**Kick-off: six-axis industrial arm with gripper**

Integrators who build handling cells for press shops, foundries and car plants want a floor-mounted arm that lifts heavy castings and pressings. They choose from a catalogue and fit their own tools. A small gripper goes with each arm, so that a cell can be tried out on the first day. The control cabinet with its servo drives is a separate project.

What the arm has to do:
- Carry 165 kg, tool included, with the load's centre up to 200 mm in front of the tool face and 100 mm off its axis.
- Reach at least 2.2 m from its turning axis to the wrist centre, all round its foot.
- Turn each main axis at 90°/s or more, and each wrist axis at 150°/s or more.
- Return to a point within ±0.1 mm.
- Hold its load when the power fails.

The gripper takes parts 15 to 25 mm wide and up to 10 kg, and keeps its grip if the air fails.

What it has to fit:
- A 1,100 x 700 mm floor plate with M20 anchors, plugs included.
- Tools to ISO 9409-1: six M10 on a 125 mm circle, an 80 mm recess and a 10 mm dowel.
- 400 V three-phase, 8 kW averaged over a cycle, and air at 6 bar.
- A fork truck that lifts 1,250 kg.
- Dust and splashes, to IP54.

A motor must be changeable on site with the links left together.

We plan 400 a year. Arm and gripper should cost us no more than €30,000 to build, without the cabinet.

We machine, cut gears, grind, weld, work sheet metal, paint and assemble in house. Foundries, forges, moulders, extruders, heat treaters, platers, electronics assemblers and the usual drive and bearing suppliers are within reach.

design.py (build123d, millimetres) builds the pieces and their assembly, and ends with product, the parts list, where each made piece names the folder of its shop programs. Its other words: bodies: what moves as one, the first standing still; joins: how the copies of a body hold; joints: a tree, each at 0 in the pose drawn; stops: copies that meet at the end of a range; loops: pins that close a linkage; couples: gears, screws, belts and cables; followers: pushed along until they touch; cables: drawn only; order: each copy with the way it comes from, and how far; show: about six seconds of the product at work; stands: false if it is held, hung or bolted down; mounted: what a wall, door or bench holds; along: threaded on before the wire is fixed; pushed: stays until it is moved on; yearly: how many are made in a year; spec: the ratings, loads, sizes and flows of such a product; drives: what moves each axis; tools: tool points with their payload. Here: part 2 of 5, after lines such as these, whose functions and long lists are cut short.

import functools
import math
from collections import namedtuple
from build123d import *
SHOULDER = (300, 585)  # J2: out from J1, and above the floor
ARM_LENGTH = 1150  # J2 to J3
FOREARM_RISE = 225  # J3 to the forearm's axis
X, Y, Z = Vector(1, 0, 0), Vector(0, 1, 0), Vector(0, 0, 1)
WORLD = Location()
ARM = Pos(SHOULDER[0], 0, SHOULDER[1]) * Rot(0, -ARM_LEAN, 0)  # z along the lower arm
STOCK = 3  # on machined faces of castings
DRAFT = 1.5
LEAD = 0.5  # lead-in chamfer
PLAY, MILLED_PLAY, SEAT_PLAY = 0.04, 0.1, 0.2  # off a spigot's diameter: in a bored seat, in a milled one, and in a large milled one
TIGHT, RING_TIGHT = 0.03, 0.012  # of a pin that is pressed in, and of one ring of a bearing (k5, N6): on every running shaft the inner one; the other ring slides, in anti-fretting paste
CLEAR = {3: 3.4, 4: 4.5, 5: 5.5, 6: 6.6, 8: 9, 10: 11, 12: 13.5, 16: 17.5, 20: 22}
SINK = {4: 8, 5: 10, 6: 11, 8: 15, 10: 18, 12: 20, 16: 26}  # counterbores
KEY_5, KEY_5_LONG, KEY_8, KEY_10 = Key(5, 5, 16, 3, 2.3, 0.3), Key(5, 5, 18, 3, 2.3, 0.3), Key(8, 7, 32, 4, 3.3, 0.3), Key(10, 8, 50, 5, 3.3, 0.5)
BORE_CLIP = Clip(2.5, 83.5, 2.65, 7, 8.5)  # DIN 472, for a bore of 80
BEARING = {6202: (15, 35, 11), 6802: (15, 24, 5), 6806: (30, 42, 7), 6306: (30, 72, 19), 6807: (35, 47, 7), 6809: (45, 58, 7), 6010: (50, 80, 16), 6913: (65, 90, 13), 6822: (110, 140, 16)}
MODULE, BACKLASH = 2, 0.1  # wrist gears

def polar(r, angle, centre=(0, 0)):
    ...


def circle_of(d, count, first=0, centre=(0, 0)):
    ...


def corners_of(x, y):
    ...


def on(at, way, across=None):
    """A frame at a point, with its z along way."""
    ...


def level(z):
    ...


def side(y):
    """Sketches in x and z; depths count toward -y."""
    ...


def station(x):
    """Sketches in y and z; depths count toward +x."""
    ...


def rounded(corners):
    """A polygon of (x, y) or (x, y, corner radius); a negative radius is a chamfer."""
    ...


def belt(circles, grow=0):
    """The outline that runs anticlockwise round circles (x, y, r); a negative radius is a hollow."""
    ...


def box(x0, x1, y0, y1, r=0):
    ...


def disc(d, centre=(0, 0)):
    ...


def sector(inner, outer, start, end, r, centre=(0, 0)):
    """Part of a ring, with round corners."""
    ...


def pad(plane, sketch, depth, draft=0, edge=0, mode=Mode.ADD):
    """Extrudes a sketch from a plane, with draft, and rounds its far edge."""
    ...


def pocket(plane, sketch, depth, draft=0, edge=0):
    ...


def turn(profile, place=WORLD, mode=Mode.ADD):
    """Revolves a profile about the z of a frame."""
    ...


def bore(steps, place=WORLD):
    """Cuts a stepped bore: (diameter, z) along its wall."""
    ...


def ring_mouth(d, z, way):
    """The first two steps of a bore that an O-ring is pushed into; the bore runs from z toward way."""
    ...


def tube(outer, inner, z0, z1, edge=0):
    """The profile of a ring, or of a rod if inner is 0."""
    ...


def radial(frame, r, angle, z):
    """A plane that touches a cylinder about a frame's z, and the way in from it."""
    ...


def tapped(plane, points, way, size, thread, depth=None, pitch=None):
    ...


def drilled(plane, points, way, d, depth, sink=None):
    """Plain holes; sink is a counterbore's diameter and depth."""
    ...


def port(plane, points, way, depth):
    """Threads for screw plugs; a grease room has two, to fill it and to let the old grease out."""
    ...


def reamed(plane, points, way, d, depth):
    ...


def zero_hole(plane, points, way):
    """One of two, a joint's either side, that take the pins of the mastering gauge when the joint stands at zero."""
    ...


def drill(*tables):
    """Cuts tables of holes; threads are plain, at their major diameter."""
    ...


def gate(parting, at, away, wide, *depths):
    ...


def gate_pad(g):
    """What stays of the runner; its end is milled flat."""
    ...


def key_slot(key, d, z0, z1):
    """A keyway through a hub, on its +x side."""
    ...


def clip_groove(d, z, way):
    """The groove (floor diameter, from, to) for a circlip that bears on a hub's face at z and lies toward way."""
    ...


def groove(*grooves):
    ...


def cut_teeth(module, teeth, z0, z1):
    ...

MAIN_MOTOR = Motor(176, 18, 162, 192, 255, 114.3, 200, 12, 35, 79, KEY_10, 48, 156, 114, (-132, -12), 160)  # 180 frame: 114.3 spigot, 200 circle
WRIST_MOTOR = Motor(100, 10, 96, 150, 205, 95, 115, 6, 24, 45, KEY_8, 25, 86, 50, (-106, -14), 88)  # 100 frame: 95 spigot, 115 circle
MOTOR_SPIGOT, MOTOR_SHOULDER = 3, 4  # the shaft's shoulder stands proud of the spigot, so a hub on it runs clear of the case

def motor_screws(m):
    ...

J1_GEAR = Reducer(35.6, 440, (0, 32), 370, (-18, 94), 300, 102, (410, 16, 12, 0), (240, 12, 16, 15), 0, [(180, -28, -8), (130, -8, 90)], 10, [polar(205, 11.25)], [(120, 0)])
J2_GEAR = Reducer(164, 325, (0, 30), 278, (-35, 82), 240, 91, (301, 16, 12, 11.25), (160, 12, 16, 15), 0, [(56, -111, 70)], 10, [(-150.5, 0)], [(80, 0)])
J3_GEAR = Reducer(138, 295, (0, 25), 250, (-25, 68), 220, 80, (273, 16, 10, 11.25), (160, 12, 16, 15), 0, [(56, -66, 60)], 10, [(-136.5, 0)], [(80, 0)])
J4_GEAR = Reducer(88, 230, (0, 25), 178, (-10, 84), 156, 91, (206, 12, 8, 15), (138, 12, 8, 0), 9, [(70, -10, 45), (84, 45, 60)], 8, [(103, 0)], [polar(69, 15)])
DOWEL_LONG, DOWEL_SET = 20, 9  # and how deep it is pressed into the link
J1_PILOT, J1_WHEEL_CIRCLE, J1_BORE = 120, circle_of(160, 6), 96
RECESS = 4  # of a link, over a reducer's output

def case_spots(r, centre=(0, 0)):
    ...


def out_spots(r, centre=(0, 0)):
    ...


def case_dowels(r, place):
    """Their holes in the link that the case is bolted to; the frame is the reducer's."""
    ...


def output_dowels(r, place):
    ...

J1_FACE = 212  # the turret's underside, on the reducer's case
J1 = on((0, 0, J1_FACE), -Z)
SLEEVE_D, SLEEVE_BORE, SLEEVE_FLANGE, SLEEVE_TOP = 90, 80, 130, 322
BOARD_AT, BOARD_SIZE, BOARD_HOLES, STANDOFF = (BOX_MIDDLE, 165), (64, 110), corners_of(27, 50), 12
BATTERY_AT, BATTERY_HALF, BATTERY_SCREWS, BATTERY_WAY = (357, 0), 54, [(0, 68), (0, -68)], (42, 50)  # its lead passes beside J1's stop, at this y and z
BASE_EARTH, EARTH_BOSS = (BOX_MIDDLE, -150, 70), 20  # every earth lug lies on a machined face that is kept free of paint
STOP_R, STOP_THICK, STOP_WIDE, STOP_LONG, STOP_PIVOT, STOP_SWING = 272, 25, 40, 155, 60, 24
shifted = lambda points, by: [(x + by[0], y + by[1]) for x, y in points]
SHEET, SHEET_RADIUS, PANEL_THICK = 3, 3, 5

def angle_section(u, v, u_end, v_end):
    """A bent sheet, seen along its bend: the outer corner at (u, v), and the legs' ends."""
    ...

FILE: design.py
def make_battery_pack():
    with BuildPart() as pack:
        pad(level(0), box(-20, 20, -78, 78, 6), 3)
        pad(level(3), box(-BATTERY_HALF, BATTERY_HALF, -58, 58, 8), 130, edge=4)
        drill(drilled(level(3), BATTERY_SCREWS, -Z, CLEAR[5], 3))
    return pack.part


def make_earth_lug():
    with BuildPart() as lug:
        pad(level(0), belt([(0, 0, 6.5), (0, 14, 3)]), 1)
        turn(tube(6, 0, 10, 22), on((0, 0, 3), Y))
        drill(drilled(level(1), [(0, 0)], -Z, 6.4, 1))
    return lug.part


def make_encoder_board():
    with BuildPart() as board:
        pad(level(0), box(-BOARD_SIZE[0] / 2, BOARD_SIZE[0] / 2, -BOARD_SIZE[1] / 2, BOARD_SIZE[1] / 2), 1.6)
        drill(drilled(level(1.6), BOARD_HOLES, -Z, 3.2, 1.6))
    return board.part


# ---------------------------------------------------------------- turret
J1_MODULE, J1_TEETH, J1_PINION_TEETH = 2.5, 127, 33
J1_MOTOR_AT, J1_MOTOR_TURN, J1_MOTOR_FACE = polar(J1_MODULE * (J1_TEETH + J1_PINION_TEETH) / 2, 263), -19, 434
J1_MOTOR = on((*J1_MOTOR_AT, J1_MOTOR_FACE), -Z) * Rot(0, 0, -J1_MOTOR_TURN)
J1_WHEEL_LOW = J1_FACE - J1_GEAR.core[0][1]
J1_WHEEL_WIDE, ROOF, J1_BEARING_AT, J1_SEAL_AT, DECK_TOP = 18, 268, 270, 289, 312
DECK = [(0, J1_FACE - STOCK), (452, J1_FACE - STOCK), (456, 186, 3), (490, 186, 4), (494, 288, 14), (300, DECK_TOP, 200), (0, DECK_TOP)]
J2_MOTOR_FACE, J2_FACE, RING_FRONT, WEB = -60, 55, -140, 34
J2 = on((SHOULDER[0], J2_FACE, SHOULDER[1]), Y)
RING = [(*SHOULDER, 194), (142, 322, 38), (262, 308, 44)]
RING_MOUTH = [(SHOULDER[0], SHOULDER[1] + 2, 143), (178, 470, 24)]
WEB_OUTLINE = [(-297, 262, 20), (150, 262), (300, 600), (206, 778), (-130, 642, 300), (-297, 480, 170)]
ARCH = [(-112, 290), (58, 290), (76, 532, 16), (-104, 532, 30)]
BROW = [(-64, 660, 3), (112, 704, 26), (128, 600, 4), (200, 700, 4), (186, 764, 4)]  # the rib over the web's panel
FORK_PADS, FORK_FACE, FORK_PAD_Z = [(-138, -50), (54, 148)], 270, (253, 296)
BALANCER_FOOT, BALANCER_PLANE, BALANCER_CRANK, PIN_COLLAR, EYE = (-215, 490), 93, 205, 38, 30
PIN_BORE, PIN_HEAD, PIN_HEAD_THICK, PIN_CIRCLE, FOOT_FACE = 50, 76, 6, circle_of(63, 3, 90), -30
BALANCER_FACE = BALANCER_PLANE - EYE / 2 - PIN_COLLAR
# Buffer posts are pressed into bosses. J2's two meet the stop block and the crank pin, 2 degrees past the forward and the backward limit
BUFFER_D, BUFFER_SET, BUFFER_LAND = 50, 50, 80
J2_BUFFERS = [polar(207, a, SHOULDER) for a in (-49.7, 273.2)]
# The pin that meets J1's stop hangs free from a socket in the heel. Its sleeve takes a knock; in a blow it bends at the socket's mouth, and is then renewed.
STOP_PIN_D, STOP_PIN_LOW, STOP_PIN_TOP, STOP_NECK, STOP_SLEEVE = 45, 174, 342, 30, (40, 20)
STOP_BOSS, STOP_BOSS_FAR, STOP_SCREW_AT = 36, 39, STOP_PIN_TOP - 16  # half its width; its far face, from which a screw reaches into the pin's groove
CHIMNEY = 105  # the cored way for J1's pinion
PINION_FLANGE, PINION_FLANGE_DEPTH, PINION_CIRCLE = 146, 12, circle_of(130, 6)  # of the pinion's sleeve, sunk under the motor
J2_ROOM, ROOM_WALL = 164, 14  # the radius of J2's grease room, and the iron round it
EAR_HOLE = polar(208, -35, SHOULDER)
PLATE_FACE, PLATE_SCREWS = -157, shifted(corners_of(21, 15), (178, 360))
PLATE = [(114, 304), (194, 304), (194, 278), (292, 278), (372, 392), (372, 440), (114, 440)]
J1_PLUG = (J1_MOTOR_AT[0], J1_MOTOR_AT[1] - 76, 368)
HARNESS_D, DECK_CLIP_AT = 42, (-70, 196)
PAIR_D, POST_TOP, POST_AT = 20, 372, (-71, -81)  # for the two cables of J2's motor
# From J1's sleeve the loom rises free in a bow, first forward and then leaning back, to a saddle on a pad of the web
BOW_R, BOW_OUT, BOW_LEAN = 180, 17, 63
BOW_BELLY = polar(2 * BOW_R, 180 - BOW_OUT, (2 * BOW_R, SLEEVE_TOP))
BOW_END = polar(BOW_R, BOW_LEAN, (BOW_BELLY[0] - BOW_R, BOW_BELLY[1]))
TOP_SADDLE, SADDLE_PAD = (48, 70, 76), (13, 16)  # width, height and span of its screws; the pad's half width and height
TOP_SADDLE_SCREWS = circle_of(TOP_SADDLE[2], 2, BOW_LEAN, BOW_END)
RING_WEB, HEEL, LEDGE = -24, (262, 298), (240, 262)
RING_RIBS, RIB_FACE = [box(98, 132, 428, 498, 6), box(80, 132, 350, 400, 6), belt([(90, 324, 10), (124, 324, 10)])], -134  # on the ring's rear flank, for a dress pack
TURRET_CLAMPING = [
    drilled(side(0), [(x, z) for x in (-276, -244) for z in (376, 408)], Y, 8.5, WEB + 1),
    drilled(side(RING_WEB), [(256, 346), (250, 400)], Y, 8.5, 2 - RING_WEB + 1),
    drilled(level(FORK_PAD_Z[1]), [(134, -246), *[(x, 246) for x in (-126, -66, 70, 134)]], -Z, 8.5, FORK_PAD_Z[1] - FORK_PAD_Z[0] + 1),
    drilled(level(HEEL[1]), [(-276, 58)], -Z, 8.5, HEEL[1] - HEEL[0] + 1),
    drilled(level(LEDGE[1]), [(x, y) for x in (212, 248) for y in (-186, 186)], -Z, 8.5, LEDGE[1] - LEDGE[0] + 1),
]
J1_CASE_SPOTS = [p for p in case_spots(J1_GEAR) if math.dist(p, J1_MOTOR_AT) > 62]  # none under the pinion
TURRET_HOLES = dict(
    j1_case=tapped(level(J1_FACE), J1_CASE_SPOTS, Z, 12, 26, 29),
    j1_motor=tapped(Plane(J1_MOTOR), motor_screws(MAIN_MOTOR), -Z, 12, 22, 26),
    j2_case=tapped(side(J2_FACE), case_spots(J2_GEAR, SHOULDER), -Y, 12, 28),
    j2_motor=tapped(side(J2_MOTOR_FACE), shifted(motor_screws(MAIN_MOTOR), SHOULDER), Y, 12, 20, 23),
    near_forks=tapped(side(-FORK_FACE), [(-108, 275), (116, 275)], Y, 16, 24),
    far_forks=tapped(side(FORK_FACE), [(-108, 275), (116, 275)], -Y, 16, 24),
    plate=tapped(side(PLATE_FACE), PLATE_SCREWS, Y, 10, 20),
    j1_dowel=case_dowels(J1_GEAR, J1),
    j2_dowel=case_dowels(J2_GEAR, J2),
    j1_zero=zero_hole(side(246), [(0, 200)], -Y),
    j2_zero=zero_hole(station(SHOULDER[0] + RING[0][2]), [(20, SHOULDER[1])], -X),
    stop_socket=drilled(level(HEEL[0]), [(-STOP_R, 0)], Z, STOP_PIN_D, STOP_PIN_TOP - HEEL[0]),
    stop_screw=tapped(side(STOP_BOSS_FAR), [(-STOP_R, STOP_SCREW_AT)], -Y, 8, 20, 24),
    sleeve=tapped(Plane(J1_MOTOR).offset(PINION_FLANGE_DEPTH), PINION_CIRCLE, -Z, 6, 17),
    ear=drilled(side(J2_FACE), [EAR_HOLE], -Y, 14, J2_FACE + 1),
    pin=tapped(side(FOOT_FACE), shifted(PIN_CIRCLE, BALANCER_FOOT), Y, 6, 12),
    j1_inlet=port(side(J1_PLUG[1]), [J1_PLUG[::2]], Y, 34),
    j1_outlet=port(level(DECK_TOP), [(60, 85)], -Z, DECK_TOP - ROOF + 2),
    j2_ports=port(side(J2_MOTOR_FACE), circle_of(216, 2, 90, SHOULDER), Y, 34),
    clip=tapped(level(DECK_TOP), [DECK_CLIP_AT], -Z, 8, 16),
    post=tapped(level(POST_TOP), [POST_AT], -Z, 6, 12),
    saddle=tapped(side(-SADDLE_PAD[1]), TOP_SADDLE_SCREWS, Y, 6, 12),
    earth=tapped(side(J2_MOTOR_FACE), [polar(106, 180, SHOULDER)], Y, 6, 12),
    brackets=tapped(side(0), [(38, 562), (100, 672)], Y, 10, 16),
    ring=tapped(side(RING_FRONT), [polar(160, a, SHOULDER) for a in (128, 138)], Y, 10, 16),
    rib=tapped(side(RIB_FACE), [(110, 446), (110, 486)], Y, 6, 12),
)
J2_MOTOR_LAND, J2_LAND, FOOT_BOSS = 240, 336, 84
TURRET_GATE = gate(side(0), (-301, 404), 180, 70, -18)
TURRET_TOP, TOP_FLAT = 776, (196, 340, -34, 54)  # the flat that it stands on, upside down
EAR = [(400, 560, 5), (390, 420, 5), (474, 430, 10), (504, 490, 10)]


def turret_room():
    """The cored gear rooms of J1 and J2, the way up for the pinion, and the hollow of the shoulder's foot."""
    with BuildPart() as room:
        wide = J1_GEAR.case_d - 2 * STOCK
        turn([(0, 180), (wide, 180), (wide, ROOF - 20, 4), (wide + 72, ROOF - 20, 8), (wide + 72, ROOF, 8), (J1_BORE - 8, ROOF), (J1_BORE - 8, DECK_TOP + 2), (0, DECK_TOP + 2)])
        turn([(0, J1_WHEEL_LOW - 6), (CHIMNEY, J1_WHEEL_LOW - 6, 3), (CHIMNEY, J1_MOTOR_FACE + STOCK + 2), (0, J1_MOTOR_FACE + STOCK + 2)], Pos(*J1_MOTOR_AT))
        pad(side(J2_FACE - J2_SEAT_DEPTH - 6), belt([(*SHOULDER, J2_ROOM), (148, 706, 16)]), J2_FACE - J2_SEAT_DEPTH - J2_MOTOR_FACE - 36, edge=10)
        pad(side(4), belt([(148, 412, 16), (196, 416, 12), (138, 484, 8)]), 42, 1, edge=6)
        pad(side(4), box(130, 214, 316, 428, 14), -RING_FRONT - 26, 1, edge=8)
    return room.part


def turret_outside():
    low, high = FORK_PAD_Z
    with BuildPart() as turret:
        pad(side(0), rounded(WEB_OUTLINE), -WEB, DRAFT)
        pocket(side(WEB + 1), rounded(ARCH), WEB + 2, DRAFT)
        pad(side(0), rounded(BROW), 44, 2)
        pad(side(0), box(6, 56, 684, 738, 8), -WEB - 6, DRAFT, edge=3)  # lifting pad
        pad(side(0), box(22, 66, 600, 622, 6), 8, 5, edge=2)
        pad(side(0), belt(RING), -RING_FRONT, 6, edge=14)
        pad(side(0), belt(RING), STOCK - J2_FACE, 2, edge=4)
        for sketch in (disc(J2_LAND, SHOULDER), rounded(EAR)):
            pad(side(0), sketch, -J2_FACE - STOCK, 2)
        pad(side(0), rib := rounded([(330, 430, 5), (318, 318, 8), (404, 398, 20)]), 40, 3, edge=4)
        pad(side(0), rib, -30, 3, edge=4)
        pad(side(WEB - 2), disc(FOOT_BOSS, BALANCER_FOOT), WEB - 2 - BALANCER_FACE - STOCK, 5)
        pad(side(0), disc(FOOT_BOSS, BALANCER_FOOT), STOCK - FOOT_FACE, 5)
        pad(side(RING_FRONT + 16), box(136, 220, 322, 398, 12), RING_FRONT + 16 - PLATE_FACE, 3)
        for sketch in RING_RIBS:
            pad(side(0), sketch, -RIB_FACE, 1)
        turn(DECK)
        pad(level(low), box(FORK_PADS[0][0] + 6, FORK_PADS[1][1] - 6, 10 - FORK_FACE, FORK_FACE - 10, 10), high - low - 1, edge=4)
        for x0, x1 in FORK_PADS:
            pad(level(low - 1), box(x0, x1, -FORK_FACE - STOCK, FORK_FACE + STOCK, 5), high - low + 1)
        pad(level(LEDGE[0]), box(120, 268, -206, 206, 12), LEDGE[1] - LEDGE[0], edge=4)  # ledge under the side plate
        pad(level(HEEL[0]), box(-300, -200, -44, 80, 20), HEEL[1] - HEEL[0], edge=8)  # the web's heel
        for depth, edge in ((STOP_BOSS, 12), (-STOP_BOSS_FAR, 4)):
            pad(side(0), rounded([(way * STOP_BOSS - STOP_R, z, r) for way in (1, -1) for z, r in ((HEEL[0], 16), (STOP_PIN_TOP + 22, 26))[::way]]), depth, 2, edge)
        pad(level(high - 6), disc(36, DECK_CLIP_AT), DECK_TOP - high + 6, 5)
        pad(level(high), disc(28, POST_AT), POST_TOP - high, 3)
        pad(side(0), belt([(*at, SADDLE_PAD[0]) for at in TOP_SADDLE_SCREWS]), SADDLE_PAD[1], 5)
        turn([(0, 220), (122, 220, 6), (122, 262), (146, 262), (146, 300), (132, 330, 40), (130, 384, 4), (152, 390, 4), (152, 418), (0, 418)], Pos(*J1_MOTOR_AT))  # the J1 motor's stool
        pad(Plane(J1_MOTOR).offset(-STOCK), box(-88, 88, -88, 88, 14), 18 + STOCK)
        pad(side(J1_PLUG[1] + 20), box(J1_PLUG[0] - 17, J1_PLUG[0] + 17, 300, 386, 6), 20)
        pocket(side(RING_FRONT), belt(RING_MOUTH), RING_FRONT - J2_MOTOR_FACE + STOCK, 3, edge=6)
        pocket(side(RING_FRONT), belt([(242, 320, 10), (265, 320, 10), (336, 400, 10), (*SHOULDER, -J2_ROOM - ROOM_WALL), (242, 405, 10)]), RING_FRONT - RING_WEB, 2)
        pocket(side(J2_FACE), belt([(142, 330, 16), (264, 320, 14), (346, 406, 10), (*SHOULDER, -J2_LAND / 2 - 6), (138, 500, 8)]), J2_FACE - 2, 2, edge=5)
        for at in J2_BUFFERS:
            pad(side(0), disc(BUFFER_LAND + 2, at), -J2_FACE - STOCK, 2)
        pad(side(0), disc(BUFFER_LAND + 2, J2_BUFFERS[0]), 8, 2, edge=4)
        pocket(side(J2_FACE + STOCK), disc(J2_GEAR.case_d - 2 * STOCK, SHOULDER), J2_FACE + STOCK - J2_MOTOR_FACE - 30, 2, edge=8)
        pocket(side(0), disc(72, SHOULDER), -J2_MOTOR_FACE + STOCK, 2)
    return turret.part


def motor_seat(m, place, land):
    """A faced land and the recess for a motor's spigot; the frame is the motor's."""
    bore([(land, -STOCK), (land, 0), (m.spigot, 0, -LEAD), (m.spigot, MOTOR_SPIGOT + 1)], place)


def buffer_seat(at, face):
    bore([(BUFFER_D + 2 * LEAD, 0), (BUFFER_D, -LEAD), (BUFFER_D, -BUFFER_SET)], on((at[0], face, at[1]), Y))


def case_seat(r, place, land, depth):
    """A faced land and the bore for a reducer's case; the frame is the reducer's."""
    bore([(land, STOCK), (land, 0), *ring_mouth(r.case_d, 0, -1), (r.case_d, -depth)], place)


J2_MOTOR = on((SHOULDER[0], J2_MOTOR_FACE, SHOULDER[1]), Y)
J1_LAND, J1_SEAT_DEPTH, J2_SEAT_DEPTH = 446, 20, 37
ROOF_LAND = 184  # milled, over the centre wheel's screws
J1_CENTRE = [(BEARING[6822][1], J1_BEARING_AT + BEARING[6822][2] + 1), (130, J1_SEAL_AT), (110, J1_SEAL_AT + 12), (J1_BORE, DECK_TOP + 1)]  # the bearing's sliding seat, relief, seal and way out: diameter and end


def make_turret():
    with BuildPart() as turret:
        add(turret_outside())
        gate_pad(TURRET_GATE)
        add(turret_room(), mode=Mode.SUBTRACT)
        pocket(level(TURRET_TOP), box(*TOP_FLAT), 12)
        case_seat(J1_GEAR, J1, J1_LAND, J1_SEAT_DEPTH)
        bore([(ROOF_LAND, ROOF - 1), (ROOF_LAND, J1_BEARING_AT), (J1_CENTRE[0][0], J1_BEARING_AT, -1), *[at for (d, z), (inner, _) in zip(J1_CENTRE, J1_CENTRE[1:]) for at in ((d, z), (inner, z))], J1_CENTRE[-1]])
        bore([(252, -STOCK), (252, 0), (PINION_FLANGE, 0, -LEAD), (PINION_FLANGE, PINION_FLANGE_DEPTH)], J1_MOTOR)
        pocket(side(J2_FACE), box(120, 520, 330, 800), -STOCK)
        for at in J2_BUFFERS:
            buffer_seat(at, J2_FACE)
        case_seat(J2_GEAR, J2, 300, J2_SEAT_DEPTH)
        motor_seat(MAIN_MOTOR, J2_MOTOR, J2_MOTOR_LAND)
        bore([(90, BALANCER_FACE + STOCK), (90, BALANCER_FACE), (PIN_BORE, BALANCER_FACE, -LEAD), (PIN_BORE, FOOT_FACE, -LEAD), (90, FOOT_FACE), (90, FOOT_FACE - STOCK)], on((BALANCER_FOOT[0], 0, BALANCER_FOOT[1]), Y))
        for way in (1, -1):
            for x0, x1 in FORK_PADS:
                pocket(side(way * FORK_FACE), box(x0, x1, FORK_PAD_Z[0] - 2, FORK_PAD_Z[1] + 1), -way * STOCK)
        drill(*TURRET_CLAMPING, *TURRET_HOLES.values())
    return turret.part


STOP_SHANK, STOP_SHOULDER = STOP_PIN_D - SEAT_PLAY, STOP_PIN_LOW + STOP_SLEEVE[1]
STOP_PIN = [(0, STOP_PIN_LOW), (STOP_NECK, STOP_PIN_LOW, -1), (STOP_NECK, STOP_SHOULDER, 1.5), (STOP_SHANK, STOP_SHOULDER, -1), (STOP_SHANK, STOP_PIN_TOP, -1.5), (0, STOP_PIN_TOP)]
STOP_PIN_GROOVE = (36, STOP_SCREW_AT - 4.25, STOP_SCREW_AT + 4.25)


def make_stop_pin():
    with BuildPart() as pin:
        turn(STOP_PIN)
        groove(STOP_PIN_GROOVE)
    return pin.part


PLATE_LIP = 18


def make_side_plate():
    top = PLATE[-1][1]
    with BuildPart() as plate:
        pad(station(PLATE[0][0]), angle_section(PLATE_FACE - SHEET, top, PLATE_FACE - SHEET + PLATE_LIP, PLATE[2][1]), PLATE[4][0] - PLATE[0][0])
        pad(side(0), rounded(PLATE), 200, mode=Mode.INTERSECT)
        drill(drilled(side(PLATE_FACE - SHEET), PLATE_SCREWS, Y, CLEAR[10], SHEET))
    return plate.part


J1_WHEEL_TIP, J1_WHEEL_TOP = J1_MODULE * (J1_TEETH + 2), J1_BEARING_AT + BEARING[6822][2] - J1_WHEEL_LOW
J1_WHEEL_SEAT = BEARING[6822][0] + 0.02  # k5
J1_WHEEL = [(J1_BORE, RECESS + 1), (J1_PILOT, RECESS + 1), (J1_PILOT, 0, -LEAD), (J1_WHEEL_TIP, 0, -LEAD), (J1_WHEEL_TIP, J1_WHEEL_WIDE, -LEAD), (118, J1_WHEEL_WIDE),
            (118, J1_BEARING_AT - J1_WHEEL_LOW), (J1_WHEEL_SEAT, J1_BEARING_AT - J1_WHEEL_LOW), (J1_WHEEL_SEAT, J1_WHEEL_TOP, -1), (J1_BORE, J1_WHEEL_TOP, -LEAD)]
J1_WHEEL_HOLES = dict(
    screws=drilled(level(J1_WHEEL_WIDE), J1_WHEEL_CIRCLE, -Z, CLEAR[8], J1_WHEEL_WIDE + 1),
    lightening=drilled(level(J1_WHEEL_WIDE), circle_of(240, 12, 15), -Z, 25, J1_WHEEL_WIDE + 1),
)


def make_centre_wheel():
    with BuildPart() as wheel:
        turn(J1_WHEEL)
        cut_teeth(J1_MODULE, J1_TEETH, 0, J1_WHEEL_WIDE)
        drill(*J1_WHEEL_HOLES.values())
    return wheel.part


# A pinion is keyed to its motor's shaft, and drawn against the shoulder by an end screw and washer; z = 0 is the motor's flange.
# The two long ones have a bearing of their own at the teeth: J1's on a seat before them, J4's on a journal beyond; each is (diameter, from, to).
Pinion = namedtuple("Pinion", "motor module teeth start end hub hollow seat journal", defaults=(None, None))
J1_TEETH_FROM = J1_MOTOR_FACE - J1_WHEEL_LOW - J1_WHEEL_WIDE - 2
J1_PINION = Pinion(MAIN_MOTOR, J1_MODULE, J1_PINION_TEETH, J1_TEETH_FROM, J1_TEETH_FROM + J1_WHEEL_WIDE + 4, 62, 46, (BEARING[6913][0] + RING_TIGHT, J1_TEETH_FROM - 4 - BEARING[6913][2], J1_TEETH_FROM - 4))


def pinion_profile(p):
    tip, floor = p.module * (p.teeth + 2), p.motor.reach + 1
    hub = [(p.hub, p.seat[1] - 1), (p.seat[0], p.seat[1] - 1, -0.8), (p.seat[0], p.seat[2]), (p.seat[0] + 6, p.seat[2]), (p.seat[0] + 6, p.start, 1)] if p.seat else [(p.hub, p.start, 1)]
    end = [(p.journal[0] + 4, p.end, 0.8), (p.journal[0] + 4, p.journal[1]), p.journal[:2], (p.journal[0], p.journal[2], -1), (p.hollow, p.journal[2], -LEAD)] if p.journal else [(p.hollow, p.end, -LEAD)]
    return [(p.motor.shaft, MOTOR_SHOULDER, -LEAD), (p.hub, MOTOR_SHOULDER, -LEAD), *hub, (tip, p.start, -LEAD), (tip, p.end, -LEAD), *end, (p.hollow, floor), (p.motor.shaft, floor)]


def make_pinion(p):
    with BuildPart() as pinion:
        turn(pinion_profile(p))
        cut_teeth(p.module, p.teeth, p.start, p.end)
        key_slot(p.motor.key, p.motor.shaft, MOTOR_SHOULDER, p.journal[2] if p.journal else p.motor.reach + 1)
    return pinion.part


PINION_SEAT, PINION_SLEEVE_END = BEARING[6913][1], J1_PINION.seat[2] + 2  # the outer ring slides in it
PINION_SLEEVE_FROM, PINION_RECESS = 0.2, MOTOR_SPIGOT + 1  # under the motor's flange, which bears on the turret
PINION_SLEEVE = [(PINION_SEAT + 2, PINION_RECESS, -LEAD), (MAIN_MOTOR.spigot, PINION_RECESS), (MAIN_MOTOR.spigot, PINION_SLEEVE_FROM, -LEAD), (PINION_FLANGE - SEAT_PLAY, PINION_SLEEVE_FROM, -LEAD),
                 (PINION_FLANGE - SEAT_PLAY, PINION_FLANGE_DEPTH, -1), (100, PINION_FLANGE_DEPTH, 2), (100, PINION_SLEEVE_END, -1), (PINION_SEAT, PINION_SLEEVE_END, -LEAD), (PINION_SEAT, J1_PINION.seat[1] - 5),
                 (PINION_SEAT + 2, J1_PINION.seat[1] - 6)]
PINION_SLEEVE_HOLES = drilled(level(PINION_SLEEVE_FROM), PINION_CIRCLE, Z, CLEAR[6], PINION_FLANGE_DEPTH + 1, (SINK[6], 6.5))

def make_pinion_sleeve():  # screwed to the turret; it centres J1's motor, and carries the bearing of its pinion
    with BuildPart() as sleeve:
        turn(PINION_SLEEVE)
        drill(PINION_SLEEVE_HOLES)
    return sleeve.part


# ---------------------------------------------------------------- balancer and buffers
BALANCER_ANGLE = math.degrees(math.atan2(BALANCER_FOOT[1] - SHOULDER[1], BALANCER_FOOT[0] - SHOULDER[0]))
CRANK_AT = polar(BALANCER_CRANK, BALANCER_ANGLE)  # on the lower arm: in line with the foot when the arm is upright
FOOT_PIN = Vector(BALANCER_FOOT[0], BALANCER_PLANE, BALANCER_FOOT[1])
CRANK_PIN = (ARM * Pos(CRANK_AT[0], BALANCER_PLANE, CRANK_AT[1])).position
# The balancer pulls: nitrogen stands on the rod's side of the piston and in a jacket round the cylinder, 930 cm3 with the arm upright and 640 at the forward limit.
BALANCER_SPAN, BARREL_D, BARREL_END, ROD_D, PIN_D = (CRANK_PIN - FOOT_PIN).length, 90, 284, 25, 35
EYE_D, CYLINDER, CYLINDER_D, JACKET, ROD_LONG, ROD_PISTON = 56, (34, 268), 50, (80, 56), 283, 11
BALANCER = on(FOOT_PIN, (CRANK_PIN - FOOT_PIN).normalized(), Y)
PIN_END = PIN_COLLAR + EYE + 0.4
PIN_JOURNAL, PIN_SHOULDER, PIN_TIP, PIN_ROOT = PIN_D - PLAY, PIN_COLLAR - 0.2, PIN_END + 5, 2
PIN_GROOVE = clip_groove(PIN_D, PIN_END, 1)
# A post bears its drive's peak torque; its sleeve is renewed after a blow. z = 0 is the boss's face.
BUFFER, BUFFER_NECK, BUFFER_STEP, SHORT_STEP = (70, 28), 40, 55, 36  # the sleeve's diameter and length; where it sits on a long post and on the short one


def balancer_eye(z):
    turn(tube(EYE_D, 0, -EYE / 2, EYE / 2, 1), on((0, 0, z), X))
    bore([(PIN_D + 4, -EYE), (PIN_D + 4, -EYE / 2), (PIN_D, 2 - EYE / 2), (PIN_D, EYE / 2 - 2), (PIN_D + 4, EYE / 2), (PIN_D + 4, EYE)], on((0, 0, z), X))


def make_balancer_barrel():
    floor, gland = CYLINDER
    with BuildPart() as barrel:
        turn([(0, EYE_D / 2), (BARREL_D, EYE_D / 2, -3), (BARREL_D, BARREL_END, -4), (ROD_D + 0.1, BARREL_END), (ROD_D + 0.1, gland), (CYLINDER_D, gland), (CYLINDER_D, floor), (0, floor)])
        turn(tube(*JACKET, floor, gland), mode=Mode.SUBTRACT)
        turn(tube(6, 0, -JACKET[1] / 2 - 1, JACKET[1] / 2 + 1), on((0, 0, gland - 4), Y), Mode.SUBTRACT)  # ports to the jacket
        drill(drilled(level(EYE_D / 2), [(-20, 0)], Z, 3, floor - EYE_D / 2))  # vent
        pad(level(0), box(1 - EYE / 2, EYE / 2 - 1, -24, 24), 30)
        balancer_eye(0)
    return barrel.part


def make_balancer_rod():
    """Along z from its eye, with the piston at the far end."""
    with BuildPart() as rod:
        turn([(0, -20), (ROD_D, -20), (ROD_D, ROD_PISTON - ROD_LONG), (CYLINDER_D - 0.1, ROD_PISTON - ROD_LONG), (CYLINDER_D - 0.1, -ROD_LONG), (0, -ROD_LONG)])
        balancer_eye(0)
    return rod.part


def pin_profile(grip):
    """A pin goes through its casting from outside, so that it can be drawn out of the balancer's eye."""
    shank, back = PIN_BORE - MILLED_PLAY, -grip - PIN_HEAD_THICK
    return [(0, back), (PIN_HEAD, back, -LEAD), (PIN_HEAD, -grip, -LEAD), (shank, -grip), (shank, PIN_SHOULDER, -1.5), (PIN_JOURNAL, PIN_SHOULDER, PIN_ROOT), (PIN_JOURNAL, PIN_TIP, -1), (0, PIN_TIP)]


def pin_holes(grip):
    return drilled(level(-grip - PIN_HEAD_THICK), PIN_CIRCLE, Z, CLEAR[6], PIN_HEAD_THICK + 1)


def make_balancer_pin(grip):
    with BuildPart() as pin:
        turn(pin_profile(grip))
        groove(PIN_GROOVE)
        drill(pin_holes(grip))
    return pin.part


def post_profile(step):
    end = step + BUFFER[1]
    return [(0, -BUFFER_SET), (BUFFER_D + TIGHT, -BUFFER_SET, -1), (BUFFER_D + TIGHT, step, -LEAD), (BUFFER_NECK, step, 2), (BUFFER_NECK, end, -1), (0, end)]


def post_hole(step):
    """For a puller."""
    return tapped(level(step + BUFFER[1]), [(0, 0)], -Z, 12, 18)


def make_buffer_post(step):
    with BuildPart() as post:
        turn(post_profile(step))
        drill(post_hole(step))
    return post.part


def make_buffer():
    with BuildPart() as sleeve:
        turn(tube(BUFFER[0], BUFFER_NECK - 1, 0, BUFFER[1], 2))
    return sleeve.part


# ---------------------------------------------------------------- lower arm
ARM_NEAR, ARM_MID, ARM_FAR, ARM_WALL = 150, 220, 290, 14
ARM_HEAD = (-36, ARM_LENGTH, 162)  # round the J3 hub
ARM_OUTLINE = [(0, 0, 140), (244, 2, -98), (182, 190, 60), (1365, 880, -1300), (402, 900, -338), ARM_HEAD, (-4204, ARM_LENGTH, -4000), (-14, 330, 250), (*CRANK_AT, 57)]
ARM_PADS = ARM_NEAR - 4  # the machined pads under the stop blocks and the crank pin
CRANK_LAND = ARM_FAR - 4  # under the crank pin's head
FOOT_GRIP, CRANK_GRIP = BALANCER_FACE - FOOT_FACE, CRANK_LAND - ARM_PADS
J3_FACE, J3_MOTOR_FACE = 60, -10
HUBS = [(0, J2_GEAR, J2_FACE + J2_GEAR.out), (ARM_LENGTH, J3_GEAR, J3_FACE + J3_GEAR.out)]  # along the arm, reducer, its output face
HUB_FLOOR, HUB_MOUTH, HUB_LAND, CABLE_WAY = 32, 216, 186, 56
WINDOWS, WINDOW_RIM = [(-162, -38, 702, 780, 30), (-56, 12, 394, 498, 28)], 8
ARM_CLIPS = [((x0 + x1) / 2, (z0 + z1) / 2) for x0, x1, z0, z1, _ in reversed(WINDOWS)]  # on the far wall, where a key reaches through the windows
Stop = namedtuple("Stop", "centre inner outer start end high screws lugs lug_high dowels")
J2_STOP = Stop((0, 0), 196, 246, 38, 108, 26, (45, 59, 101), [(66, 76), (81, 92)], 10, (71, 87))
J3_STOP = Stop((0, ARM_LENGTH), 152, 192, 232, 272, 20, (239, 266), [(253, 262)], 20, (247, 258))
STOP_DOWEL = (12, 24)  # two under each block take the blow; they are fast in the arm, and the block slips over them
stop_screws = lambda s, centre=(0, 0): [polar((s.inner + s.outer) / 2, a, centre) for a in s.screws]
stop_dowels = lambda s, centre=(0, 0): [polar((s.inner + s.outer) / 2, a, centre) for a in s.dowels]
ARM_GATE = gate(side(ARM_MID), (0, -141), 270, 50, 12, -12)
CLAMP_PADS, BACK_PAD = [(-83, 878), (-21, 878)], (-271, -244, 400, 470)
ARM_POSTS = [(162, 232), (-160, 1022), (-222, 424)]
POST_FLATS = [belt([(152, 234, 24), (183, 190, 54)]), rounded([(-192, 984, 6), (-132, 1014, 10), (-192, 1066, 6)])]  # round two of them, the near face runs flat out to the edge
ARM_CLAMPING = [drilled(side(ARM_NEAR - 6), ARM_POSTS, Y, 8.5, ARM_MID - ARM_NEAR + 8), drilled(side(ARM_FAR), ARM_POSTS, -Y, 8.5, ARM_FAR - ARM_MID + 2)]
ARM_HOLES = dict(
    j2=drilled(side(HUBS[0][2]), out_spots(J2_GEAR), Y, CLEAR[16], HUB_FLOOR + 1),
    j3=drilled(side(HUBS[1][2]), out_spots(J3_GEAR, (0, ARM_LENGTH)), Y, CLEAR[16], HUB_FLOOR + 1),
    stops=tapped(side(ARM_PADS), stop_screws(J2_STOP) + stop_screws(J3_STOP, J3_STOP.centre), Y, 12, 25, 30),
    stop_dowels=reamed(side(ARM_PADS), stop_dowels(J2_STOP) + stop_dowels(J3_STOP, J3_STOP.centre), Y, STOP_DOWEL[0], STOP_DOWEL[1] / 2 + 0.5),
    j2_dowel=output_dowels(J2_GEAR, on((0, J2_FACE, 0), Y)),
    j3_dowel=output_dowels(J3_GEAR, on((0, J3_FACE, ARM_LENGTH), Y)),
    j2_zero=zero_hole(station(146), [(ARM_MID - 20, 0)], -X),
    j3_zero=zero_hole(station(-197), [(ARM_MID - 20, ARM_LENGTH + 16)], X),
    clamps=tapped(side(ARM_NEAR - 7), CLAMP_PADS, Y, 10, 15),
    pin=tapped(side(CRANK_LAND), shifted(PIN_CIRCLE, CRANK_AT), -Y, 6, 12),
    clips=tapped(side(ARM_FAR), ARM_CLIPS, -Y, 8, ARM_WALL + 3),
    earth=tapped(side(HUBS[0][2] + HUB_FLOOR), [(-30, -24)], -Y, 6, 12),
)


def arm_room():
    """The cored inside, with the windows and the cable ways into both hubs."""
    with BuildPart() as room:
        for way in (1, -1):
            pad(side(ARM_MID), belt(ARM_OUTLINE, -ARM_WALL), way * (ARM_MID - ARM_NEAR - ARM_WALL), 3, edge=12 if way > 0 else 22)
        pocket(side(ARM_FAR), belt([(0, 0, 150), (*CRANK_AT, 62)]), ARM_FAR - ARM_NEAR)
        pocket(side(ARM_FAR), belt([(0, ARM_LENGTH, 126), (-32, ARM_LENGTH + 26, 146)]), ARM_FAR - ARM_NEAR)
        for sketch in (belt([(*CRANK_AT, 36), (-128, -72, 16), (0, 0, -128), (-130, 120, 30), (-180, 100, 30)]), sector(126, 160, 118, 228, 14, (0, ARM_LENGTH))):
            pad(side(ARM_NEAR + 40), sketch, ARM_NEAR + 40 - ARM_FAR + ARM_WALL + 4, edge=10)
        for post in ARM_POSTS:
            pocket(side(ARM_FAR), disc(26, post), ARM_FAR - ARM_NEAR)
        for z in (80, ARM_LENGTH - 170):
            turn(tube(CABLE_WAY, 0, z, z + 90), Pos(0, ARM_MID + 12))
        for window in WINDOWS:
            pad(side(ARM_NEAR + ARM_WALL + 2), box(*window), ARM_WALL + 6)
    return room.part


def arm_outside():
    with BuildPart() as arm:
        pad(side(ARM_MID), belt(ARM_OUTLINE), ARM_MID - ARM_NEAR, 3, edge=20)
        pad(side(ARM_MID), belt(ARM_OUTLINE), ARM_MID - ARM_FAR, 3, edge=32)
        for z, r, face in HUBS:
            pad(side(ARM_NEAR + 22), disc(r.out_d + 26, (0, z)), ARM_NEAR + 22 - face + RECESS + STOCK, 4)
            pocket(side(ARM_FAR), disc(HUB_MOUTH, (0, z)), ARM_FAR - face - HUB_FLOOR - STOCK, 2, edge=6)
        raised = lambda sketch, high: pad(side(ARM_NEAR + 8), sketch, 8 + high, 6, edge=1.5 * (high < 7))
        for s in (J2_STOP, J3_STOP):
            raised(sector(s.inner - 4, s.outer + 4, s.start - 1, s.end + 1, 10, s.centre), ARM_NEAR - ARM_PADS + STOCK)
        raised(disc(74, CRANK_AT), ARM_NEAR - ARM_PADS + STOCK)
        for x, z in CLAMP_PADS:
            raised(belt([(x, z, 17), (x, z + 42, 17)]), 7)
        for x, z in ((-60, 334), (-140, 642)):  # a pad under each window
            raised(box(x, x + 78, z, z + 30, 6), 6)
        for x0, x1, z0, z1, r in WINDOWS:
            raised(box(x0 - WINDOW_RIM, x1 + WINDOW_RIM, z0 - WINDOW_RIM, z1 + WINDOW_RIM, r + WINDOW_RIM), 3)
        for flat in POST_FLATS:
            pad(side(ARM_NEAR + 22), flat, 24, 2, edge=1.5)
        for post in ARM_POSTS:
            raised(disc(28, post), 6)
        for depth in (44, -44):  # a pad on the back, for a dress pack
            pad(side(ARM_MID), box(*BACK_PAD, 8), depth, 3, edge=4)
    return arm.part


def make_lower_arm():
    with BuildPart() as arm:
        add(arm_outside())
        gate_pad(ARM_GATE)
        add(arm_room(), mode=Mode.SUBTRACT)
        for z, r, face in HUBS:
            bore([(r.out_d + 30, -RECESS - STOCK), (r.out_d + 30, -RECESS), (r.out_d, -RECESS, -LEAD), (r.out_d, 0)], on((0, face, z), Y))
            bore([(HUB_LAND, HUB_FLOOR), (HUB_LAND, HUB_FLOOR + STOCK + 1)], on((0, face, z), Y))
        for s in (J2_STOP, J3_STOP):
            pocket(side(ARM_PADS), sector(s.inner - 6, s.outer + 6, s.start - 2, s.end + 2, 10, s.centre), STOCK)
        bore([(78, -STOCK), (78, 0), (PIN_BORE, 0, -LEAD), (PIN_BORE, CRANK_GRIP, -LEAD), (PIN_HEAD + 2, CRANK_GRIP), (PIN_HEAD + 2, ARM_FAR - ARM_PADS)], on((CRANK_AT[0], ARM_PADS, CRANK_AT[1]), Y))
        drill(*ARM_CLAMPING, *ARM_HOLES.values())
    return arm.part


def stop_holes(s):
    return drilled(level(s.high), stop_screws(s), -Z, CLEAR[12], s.high + 1, (SINK[12], 12))


def stop_dowel_holes(s):
    return drilled(level(0), stop_dowels(s), Z, STOP_DOWEL[0] + SEAT_PLAY, STOP_DOWEL[1] / 2 + 1)


def stop_lugs(s):
    return [sector(s.inner + 3, s.outer - 3, start, end, 4) for start, end in s.lugs]


def make_stop_block(s):
    with BuildPart() as block:
        pad(level(0), sector(s.inner, s.outer, s.start, s.end, 8), s.high)
        for lug in stop_lugs(s):
            pad(level(s.high), lug, s.lug_high)
        drill(stop_holes(s), stop_dowel_holes(s))
    return block.part


# ---------------------------------------------------------------- elbow
FIRST_TEETH = {"J4": (51, 30), "J5": (51, 30), "J6": (43, 38)}  # wheel and pinion
MOTOR_PLANE, GEAR_BOX_BACK, GEAR_BOX_WALL, FOREARM_FACE = 20, 42, 126, 142  # along the forearm, from J3
WRIST_MOTORS = {joint: polar(MODULE * sum(FIRST_TEETH[joint]) / 2, angle) for joint, angle in (("J4", 350), ("J5", 210), ("J6", 100))}  # y and z from the forearm's axis
GEAR_BOX_NEAR, GEAR_BOX_FAR = -123, 132
GEAR_BOX = [(GEAR_BOX_NEAR, -93, 12), (-18, -93, 8), (-17, -66, 8), (GEAR_BOX_FAR, -66, 12), (GEAR_BOX_FAR, 39, 12), (39, 133, 12), (-67, 133, 12), (GEAR_BOX_NEAR, 13, 12)]
GEAR_BOX_RIB = [(GEAR_BOX_NEAR - 6, -62, 3), (GEAR_BOX_NEAR + 5, -62, 3), (GEAR_BOX_NEAR + 5, 12, 3), (-68, 119, 3), (-77, 126, 3), (GEAR_BOX_NEAR - 6, 15, 12)]
J4_ROOM_END = GEAR_BOX_WALL + 1
GEAR_ROOM, PINION_ROOMS = 112, [("J4", 70, J4_ROOM_END), ("J5", 70, 108), ("J6", 70, 108), ("J6", 87, 73)]  # diameter and end
PINION_WAYS = {joint: MODULE * (teeth + 2) + 2 for joint, (_, teeth) in FIRST_TEETH.items()}  # through the motor plate
END_CAP = (BEARING[6807][1], 4)  # J4's pinion brings its bearing along, which slides into a bore that is capped from the forearm's side
J4_BEARING_AT = FOREARM_FACE - END_CAP[1] - BEARING[6807][2]
MOTOR_PLATE_SCREWS = [(-76, 62), (-84, 34), (64, 78), (86, 54), (25, -58), (-22, -64), (-115, -10), (16, 125), (124, 17)]  # all clear of the motors' recesses
MOTOR_PLATE_DOWEL, MOTOR_PLATE_DOWELS = 6, [(-62, 34), (52, 58)]
DRUM = [(0, 0, 151), (168, -92, 22), (168, 66, 22)]
CHEST, CHEST_FACE, CHEST_BOSSES = (98, 190, -114, 96), -72, [(145, 25), (145, -60)]
FOREARM_FLANGE, FOREARM_NOSE, NOSE_END = 244, 100, FOREARM_FACE + 20
# The nose centres the forearm. In it the outer shaft's 6010 lies between a lip and a circlip, and a seal shuts the gear room
OUTER_BEARING_AT, NOSE_LIP, NOSE_SEAL = GEAR_BOX_WALL + 4, 73, (55, 85, 8)
OUTER_BEARING_END, NOSE_SEAL_AT = OUTER_BEARING_AT + BEARING[6010][2], NOSE_END - NOSE_SEAL[2]
FOREARM_CIRCLE = circle_of(216, 12, 25)[:-1]  # none on the far side, where it would break into the J4 pinion's room
FOREARM_DOWEL = [polar(108, 40)]
J3_BUFFERS = [polar(175, a) for a in (-0.5, 139.5)]  # the long post meets the stop block and the short one its lug, 2 degrees past the downward and the upward limit
ELBOW_EARTH, ELBOW_EARTH_FACE = (55, FOREARM_RISE + 4), GEAR_BOX_FAR + 3
ELBOW_CLIP_AT = (76, FOREARM_RISE + 22)
BRACKET_SCREWS, LIFTING_PAD = [(-122, 96), (-136, 76)], (78, FOREARM_RISE + 150)
J3 = on((0, J3_FACE, 0), Y)
J3_MOTOR = on((0, J3_MOTOR_FACE, 0), Y)
J3_SEAT_DEPTH, BRACKET_FACE = 27, -13
J3_MOTOR_LAND = [(way * x, way * z, r) for way in (1, -1) for x, z, r in ((-92, -92, 12), (-14, -92, 4), (-14, -120, 12), (14, -120, 12), (14, -92, 4), (92, -92, 12))]
ELBOW_BACK, ELBOW_PARTING = J3_FACE - 2, J3_FACE - 8
CHEST_HOLES, GEAR_BOX_HOLES = [(160, 68), (160, -98)], [(-110, -80), (120, -54), (-56, 120)]
ELBOW_TAIL = -181.5  # the flat that it stands on, for the forearm's seat
J3_LANDS = [disc(J3_GEAR.flange_d + 3), *[disc(BUFFER_LAND - 8, at) for at in J3_BUFFERS]]
BUFFER_BOSS = (140, 214, -41, 38)  # round the long post
ELBOW_GATE = gate(side(ELBOW_PARTING), (BUFFER_BOSS[1] + 0.5, -2), 0, 50, 22)
gear_plane = lambda x: Plane((x, 0, FOREARM_RISE), x_dir=Y, z_dir=X)
ELBOW_CLAMPING = [
    drilled(side(0), [polar(168, a) for a in (182, 212)], Y, 8.5, ELBOW_BACK + 1),
    drilled(side(CHEST_FACE), CHEST_HOLES, Y, 8.5, 24),
    drilled(side(ELBOW_BACK), CHEST_HOLES, -Y, 8.5, ELBOW_BACK),
    drilled(gear_plane(GEAR_BOX_BACK - STOCK), GEAR_BOX_HOLES, X, 8, 78),
    drilled(gear_plane(GEAR_BOX_BACK - STOCK), GEAR_BOX_HOLES, X, 16, 12),
]
ELBOW_HOLES = dict(
    j3_case=tapped(side(J3_FACE), case_spots(J3_GEAR), -Y, 10, 23),
    j3_motor=tapped(side(J3_MOTOR_FACE), motor_screws(MAIN_MOTOR), Y, 12, 20, 23),
    j3_ports=port(side(J3_MOTOR_FACE), circle_of(212, 2, 90), Y, 34),
    gear_inlet=port(side(GEAR_BOX_NEAR), [(55, FOREARM_RISE + 4)], Y, 70),
    gear_outlet=port(side(GEAR_BOX_FAR), [(94, FOREARM_RISE - 14)], -Y, 20),
    clip=tapped(side(GEAR_BOX_FAR), [ELBOW_CLIP_AT], -Y, 8, 16),
    earth=tapped(side(ELBOW_EARTH_FACE), [ELBOW_EARTH], -Y, 6, 12),
    plate=tapped(gear_plane(GEAR_BOX_BACK), MOTOR_PLATE_SCREWS, X, 6, 15),
    dowels=reamed(gear_plane(GEAR_BOX_BACK), MOTOR_PLATE_DOWELS, X, MOTOR_PLATE_DOWEL, 12),
    forearm=tapped(gear_plane(FOREARM_FACE), FOREARM_CIRCLE, -X, 10, 20),
    j3_dowel=case_dowels(J3_GEAR, J3),
    forearm_dowel=reamed(gear_plane(FOREARM_FACE), FOREARM_DOWEL, -X, J4_GEAR.dowel, DOWEL_SET + 1),
    zero=zero_hole(station(ELBOW_TAIL), [(30, 16)], X),
    bracket=tapped(side(BRACKET_FACE), BRACKET_SCREWS, Y, 6, 14),
    eye=tapped(level(LIFTING_PAD[1]), [(LIFTING_PAD[0], -14)], -Z, 10, 17),
)


def elbow_room():
    """The cored room for three wheels and their pinions, and the hollow under it."""
    with BuildPart() as room:
        for d, centre, end in ((GEAR_ROOM, (0, 0), GEAR_BOX_WALL), *((d, WRIST_MOTORS[joint], end) for joint, d, end in PINION_ROOMS)):
            pad(gear_plane(GEAR_BOX_BACK - STOCK - 2), disc(d, centre), end - GEAR_BOX_BACK + STOCK + 2)
        pad(gear_plane(GEAR_BOX_WALL - 1), disc(NOSE_LIP - 2 * STOCK), NOSE_END - GEAR_BOX_WALL + STOCK + 3)
        for angle in (45, 155):
            pad(gear_plane(GEAR_BOX_BACK + 37), belt([(0, 0, 30), (*polar(72, angle), 24)]), 35, edge=6)
        pad(side(2), rounded([(120, -140), (172, -140), (172, 80, 12), (132, 80, 10), (108, 104, 10), (108, 140, 12), (30, 140), (30, 112), (68, 112, 20), (120, 66, 30)]), 52)
    return room.part


def elbow_outside():
    with BuildPart() as elbow:
        for sketch, front, draft, edge in (
            (belt(DRUM), J3_MOTOR_FACE - STOCK, 1, 0), (box(*CHEST, 14), CHEST_FACE, 1, 8), (box(46, 140, 94, 180, 10), CHEST_FACE + 4, 1, 6),
            (sector(140, 184, 168, 226, 10), 0, 2, 4), (belt([(*at, 17) for at in BRACKET_SCREWS]), BRACKET_FACE, 2, 0), (box(*BUFFER_BOSS, 7), 2, 2, 5),
            (disc(BUFFER_LAND - 6, J3_BUFFERS[1]), 2, 2, 4),
        ):
            pad(side(ELBOW_PARTING), sketch, ELBOW_PARTING - front, draft, edge)
            pad(side(ELBOW_PARTING), sketch, ELBOW_PARTING - ELBOW_BACK, 2)
        for land in J3_LANDS:
            pad(side(ELBOW_BACK), land, ELBOW_BACK - J3_FACE - STOCK, 2)
        for at in CHEST_BOSSES:
            pad(side(CHEST_FACE), disc(54, at), 14, 3, edge=2)
        pad(side(J3_MOTOR_FACE), sector(130, 149, 218, 318, 6), 42, 2, edge=3)  # guard round the motor
        pad(gear_plane(GEAR_BOX_BACK - STOCK), rounded(GEAR_BOX), 72, edge=5)
        pad(gear_plane(66), rounded(GEAR_BOX_RIB), 12, edge=2)
        pad(side(GEAR_BOX_NEAR + 2), box(60, 104, FOREARM_RISE - 86, FOREARM_RISE - 56, 5), 8, 5, edge=2)  # lug at the rib's foot
        turn([(0, 70), (200, 70), (FOREARM_FLANGE, 106, 20), (FOREARM_FLANGE, FOREARM_FACE + STOCK), (FOREARM_NOSE + 2 * STOCK, FOREARM_FACE + STOCK), (FOREARM_NOSE + 2 * STOCK, NOSE_END + STOCK), (0, NOSE_END + STOCK)],
             Location(gear_plane(0)))
        pad(level(FOREARM_RISE + 120), box(LIFTING_PAD[0] - 24, LIFTING_PAD[0] + 24, -52, 24, 8), LIFTING_PAD[1] - FOREARM_RISE - 120, 8, edge=3)
        pad(side(GEAR_BOX_FAR - 1), disc(EARTH_BOSS, ELBOW_EARTH), GEAR_BOX_FAR - 1 - ELBOW_EARTH_FACE - STOCK, 5)
        pocket(side(J3_FACE + STOCK), disc(J3_GEAR.case_d - 2 * STOCK), J3_FACE + STOCK - J3_MOTOR_FACE - 30, 2, edge=5)
        pocket(side(J3_MOTOR_FACE + 32), disc(72), 32 + STOCK, 2)
    return elbow.part


def make_elbow_housing():
    with BuildPart() as elbow:
        add(elbow_outside())
        gate_pad(ELBOW_GATE)
        add(elbow_room(), mode=Mode.SUBTRACT)
        for land in J3_LANDS:
            pocket(side(J3_FACE), land, -STOCK)
        for at in J3_BUFFERS:
            buffer_seat(at, J3_FACE)
        pocket(side(ELBOW_EARTH_FACE), disc(EARTH_BOSS, ELBOW_EARTH), -STOCK)
        pocket(station(ELBOW_TAIL), box(-2, J3_FACE, -50, 50), -6)
        case_seat(J3_GEAR, J3, 280, J3_SEAT_DEPTH)
        pocket(side(J3_MOTOR_FACE), rounded(J3_MOTOR_LAND), STOCK)
        motor_seat(MAIN_MOTOR, J3_MOTOR, 160)
        pocket(gear_plane(GEAR_BOX_BACK), rounded(GEAR_BOX), -STOCK)
        axis, nose, seat, cap = Location(gear_plane(0)), FOREARM_NOSE - MILLED_PLAY, BEARING[6010][1], END_CAP[0]
        bore([(FOREARM_FLANGE, NOSE_END + STOCK), (FOREARM_FLANGE, FOREARM_FACE), (nose, FOREARM_FACE), (nose, NOSE_END, -1), (NOSE_SEAL[1], NOSE_END, -LEAD), (NOSE_SEAL[1], NOSE_SEAL_AT), (seat, NOSE_SEAL_AT, -LEAD),
              (seat, OUTER_BEARING_AT), (NOSE_LIP, OUTER_BEARING_AT), (NOSE_LIP, GEAR_BOX_WALL - 1)], axis)
        bore([(BORE_CLIP.groove, OUTER_BEARING_END), (BORE_CLIP.groove, OUTER_BEARING_END + BORE_CLIP.slot)], axis)
        bore([(cap + 2 * LEAD, FOREARM_FACE), (cap, FOREARM_FACE - LEAD), (cap, J4_ROOM_END + 1), (cap + 2, J4_ROOM_END)], axis * Pos(*WRIST_MOTORS["J4"]))
        drill(*ELBOW_CLAMPING, *ELBOW_HOLES.values())
    return elbow.part


MOTOR_PLATE_HOLES = dict(
    screws=drilled(level(MOTOR_PLANE), MOTOR_PLATE_SCREWS, Z, CLEAR[6], GEAR_BOX_BACK - MOTOR_PLANE + 1, (SINK[6], 10)),
    dowels=reamed(level(MOTOR_PLANE), MOTOR_PLATE_DOWELS, Z, MOTOR_PLATE_DOWEL, GEAR_BOX_BACK - MOTOR_PLANE + 1),
    motors=tapped(level(MOTOR_PLANE), [p for at in WRIST_MOTORS.values() for p in shifted(motor_screws(WRIST_MOTOR), at)], Z, 6, 14),
)


def make_motor_plate():
    with BuildPart() as plate:
        pad(level(MOTOR_PLANE), rounded(GEAR_BOX), GEAR_BOX_BACK - MOTOR_PLANE)
        for joint, at in WRIST_MOTORS.items():
            bore([(WRIST_MOTOR.spigot, MOTOR_PLANE), (WRIST_MOTOR.spigot, MOTOR_PLANE + MOTOR_SPIGOT), (PINION_WAYS[joint], MOTOR_PLANE + MOTOR_SPIGOT), (PINION_WAYS[joint], GEAR_BOX_BACK)], Pos(*at))
        drill(*MOTOR_PLATE_HOLES.values())
    return plate.part


BRACKET = [(-136, 58, 8), (-104, 96, 8), (-120, 114, 6), (-160, 126, 20), (-232, 130, 6), (-228, 92, 6), (-168, 90, 20)]
BRACKET_THICK, BRACKET_TIES = 6, [(-212, 110), (-186, 109)]


def make_cable_bracket():
    with BuildPart() as bracket:
        pad(level(0), rounded(BRACKET), BRACKET_THICK)
        drill(drilled(level(BRACKET_THICK), BRACKET_SCREWS + BRACKET_TIES, -Z, CLEAR[6], BRACKET_THICK))
    return bracket.part


# ---------------------------------------------------------------- forearm and its three shafts; z is the distance from J3
J4_FACE, TUBE_D, TUBE_WALL, COLLAR_D = 818, 148, 12, 230
FOREARM_SEAT, FOREARM_SEAT_D = FOREARM_FACE + 16, 196  # the turned face under its screws
FOREARM_RAW = [(FOREARM_FLANGE, FOREARM_FACE - STOCK), (FOREARM_FLANGE, FOREARM_SEAT + STOCK), (FOREARM_SEAT_D, FOREARM_SEAT + 2 * STOCK),
               (TUBE_D, FOREARM_FACE + 48, 30), (TUBE_D, J4_FACE - 47, 16), (180, J4_FACE - 32, 16), (COLLAR_D, J4_FACE - 28, 4), (COLLAR_D, J4_FACE + STOCK)]
# A bulkhead with a lip seal keeps the grease at the J4 reducer
BULKHEAD, J4_ROOM, SHAFT_WAY, J4_SEAT_DEPTH = (J4_FACE - 38, J4_FACE - 22), 136, 60, 11
J4_SEAL_AT = BULKHEAD[1] - 10
FOREARM_CORE = [(154, J4_FACE + STOCK), (154, J4_FACE - J4_SEAT_DEPTH + STOCK), (J4_ROOM - 2 * STOCK, J4_FACE - J4_SEAT_DEPTH + STOCK), (J4_ROOM - 2 * STOCK, BULKHEAD[1] + STOCK), (SHAFT_WAY, BULKHEAD[1] + STOCK), (SHAFT_WAY, BULKHEAD[0]),
                (TUBE_D - 2 * TUBE_WALL, BULKHEAD[0], 12), (TUBE_D - 2 * TUBE_WALL, NOSE_END, 10), (FOREARM_NOSE - 2 * STOCK, NOSE_END), (FOREARM_NOSE - 2 * STOCK, FOREARM_FACE - STOCK)]
FOREARM_FRONT_BORE = [*ring_mouth(J4_GEAR.case_d, J4_FACE, -1), (J4_GEAR.case_d, J4_FACE - J4_SEAT_DEPTH), (J4_ROOM, J4_FACE - J4_SEAT_DEPTH), (J4_ROOM, BULKHEAD[1], 2), (72, BULKHEAD[1], -1), (72, J4_SEAL_AT), (SHAFT_WAY, J4_SEAL_AT)]
FOREARM_REAR_BORE = [(FOREARM_NOSE, FOREARM_FACE, -1), (FOREARM_NOSE, NOSE_END + 1)]
FOREARM_PADS, FOREARM_PAD_FACE, LINES_D = (351, 640), TUBE_D / 2 + 8, 16
ZERO_PAD = 4  # the height of the pads at J4, for the mastering gauge
FOREARM_HOLES = dict(
    flange=drilled(level(FOREARM_FACE), FOREARM_CIRCLE, Z, CLEAR[10], FOREARM_SEAT - FOREARM_FACE + 1),
    flange_dowel=reamed(level(FOREARM_FACE), FOREARM_DOWEL, Z, J4_GEAR.dowel, FOREARM_SEAT - FOREARM_FACE + 1),
    j4_case=tapped(level(J4_FACE), case_spots(J4_GEAR), -Z, 8, 21, 23),
    j4_dowel=case_dowels(J4_GEAR, Pos(0, 0, J4_FACE)),
    zero=zero_hole(*radial(WORLD, COLLAR_D / 2 + ZERO_PAD, 180, J4_FACE - 14)),
    inlet=port(*radial(WORLD, COLLAR_D / 2, -60, BULKHEAD[1] + 5.5), (COLLAR_D - J4_ROOM) / 2 + 2),
    outlet=port(*radial(WORLD, COLLAR_D / 2, 60, BULKHEAD[1] + 5.5), (COLLAR_D - J4_ROOM) / 2 + 2),
    clips=tapped(Plane((FOREARM_PAD_FACE, 0, 0), x_dir=Y, z_dir=X), [(0, z) for z in FOREARM_PADS], -X, 6, 12),
)


def forearm_outside():
    with BuildPart() as arm:
        turn([(0, FOREARM_RAW[0][1]), *FOREARM_RAW, (0, FOREARM_RAW[-1][1])])
        pad(side(TUBE_D / 2 - 6), box(-17, 17, FOREARM_PADS[0] - 30, FOREARM_PADS[0] + 30, 10), -14, 8, edge=2)  # on top, for a dress pack
        pad(station(4 - COLLAR_D / 2), box(-20, 20, J4_FACE - 25, J4_FACE - 3, 3), -4 - ZERO_PAD, 8)
        for z in FOREARM_PADS:  # on the far side, for the air lines' clips
            pad(station(TUBE_D / 2 - 8), disc(36, (0, z)), 16, 8)
    return arm.part


def make_forearm():
    with BuildPart() as arm:
        add(forearm_outside())
        bore(FOREARM_CORE)
        bore([(FOREARM_FLANGE + 2, FOREARM_FACE - STOCK), (FOREARM_FLANGE + 2, FOREARM_FACE), *FOREARM_REAR_BORE])
        turn(tube(FOREARM_FLANGE + 2, FOREARM_SEAT_D, FOREARM_SEAT, FOREARM_SEAT + 10), mode=Mode.SUBTRACT)
        bore([(COLLAR_D + 2, J4_FACE + STOCK), (COLLAR_D + 2, J4_FACE), *FOREARM_FRONT_BORE])
        drill(*FOREARM_HOLES.values())
    return arm.part


# Each shaft's wheel is keyed on, between a bearing and a circlip
Wheel = namedtuple("Wheel", "teeth bore key start teeth_end end hub nose")
J4_WHEEL = Wheel(FIRST_TEETH["J4"][0], 50, KEY_5, 106, 122, OUTER_BEARING_AT, 67, 59)
J5_WHEEL = Wheel(FIRST_TEETH["J5"][0], 30, KEY_5, 78, 94, 100, 45, 33.8)
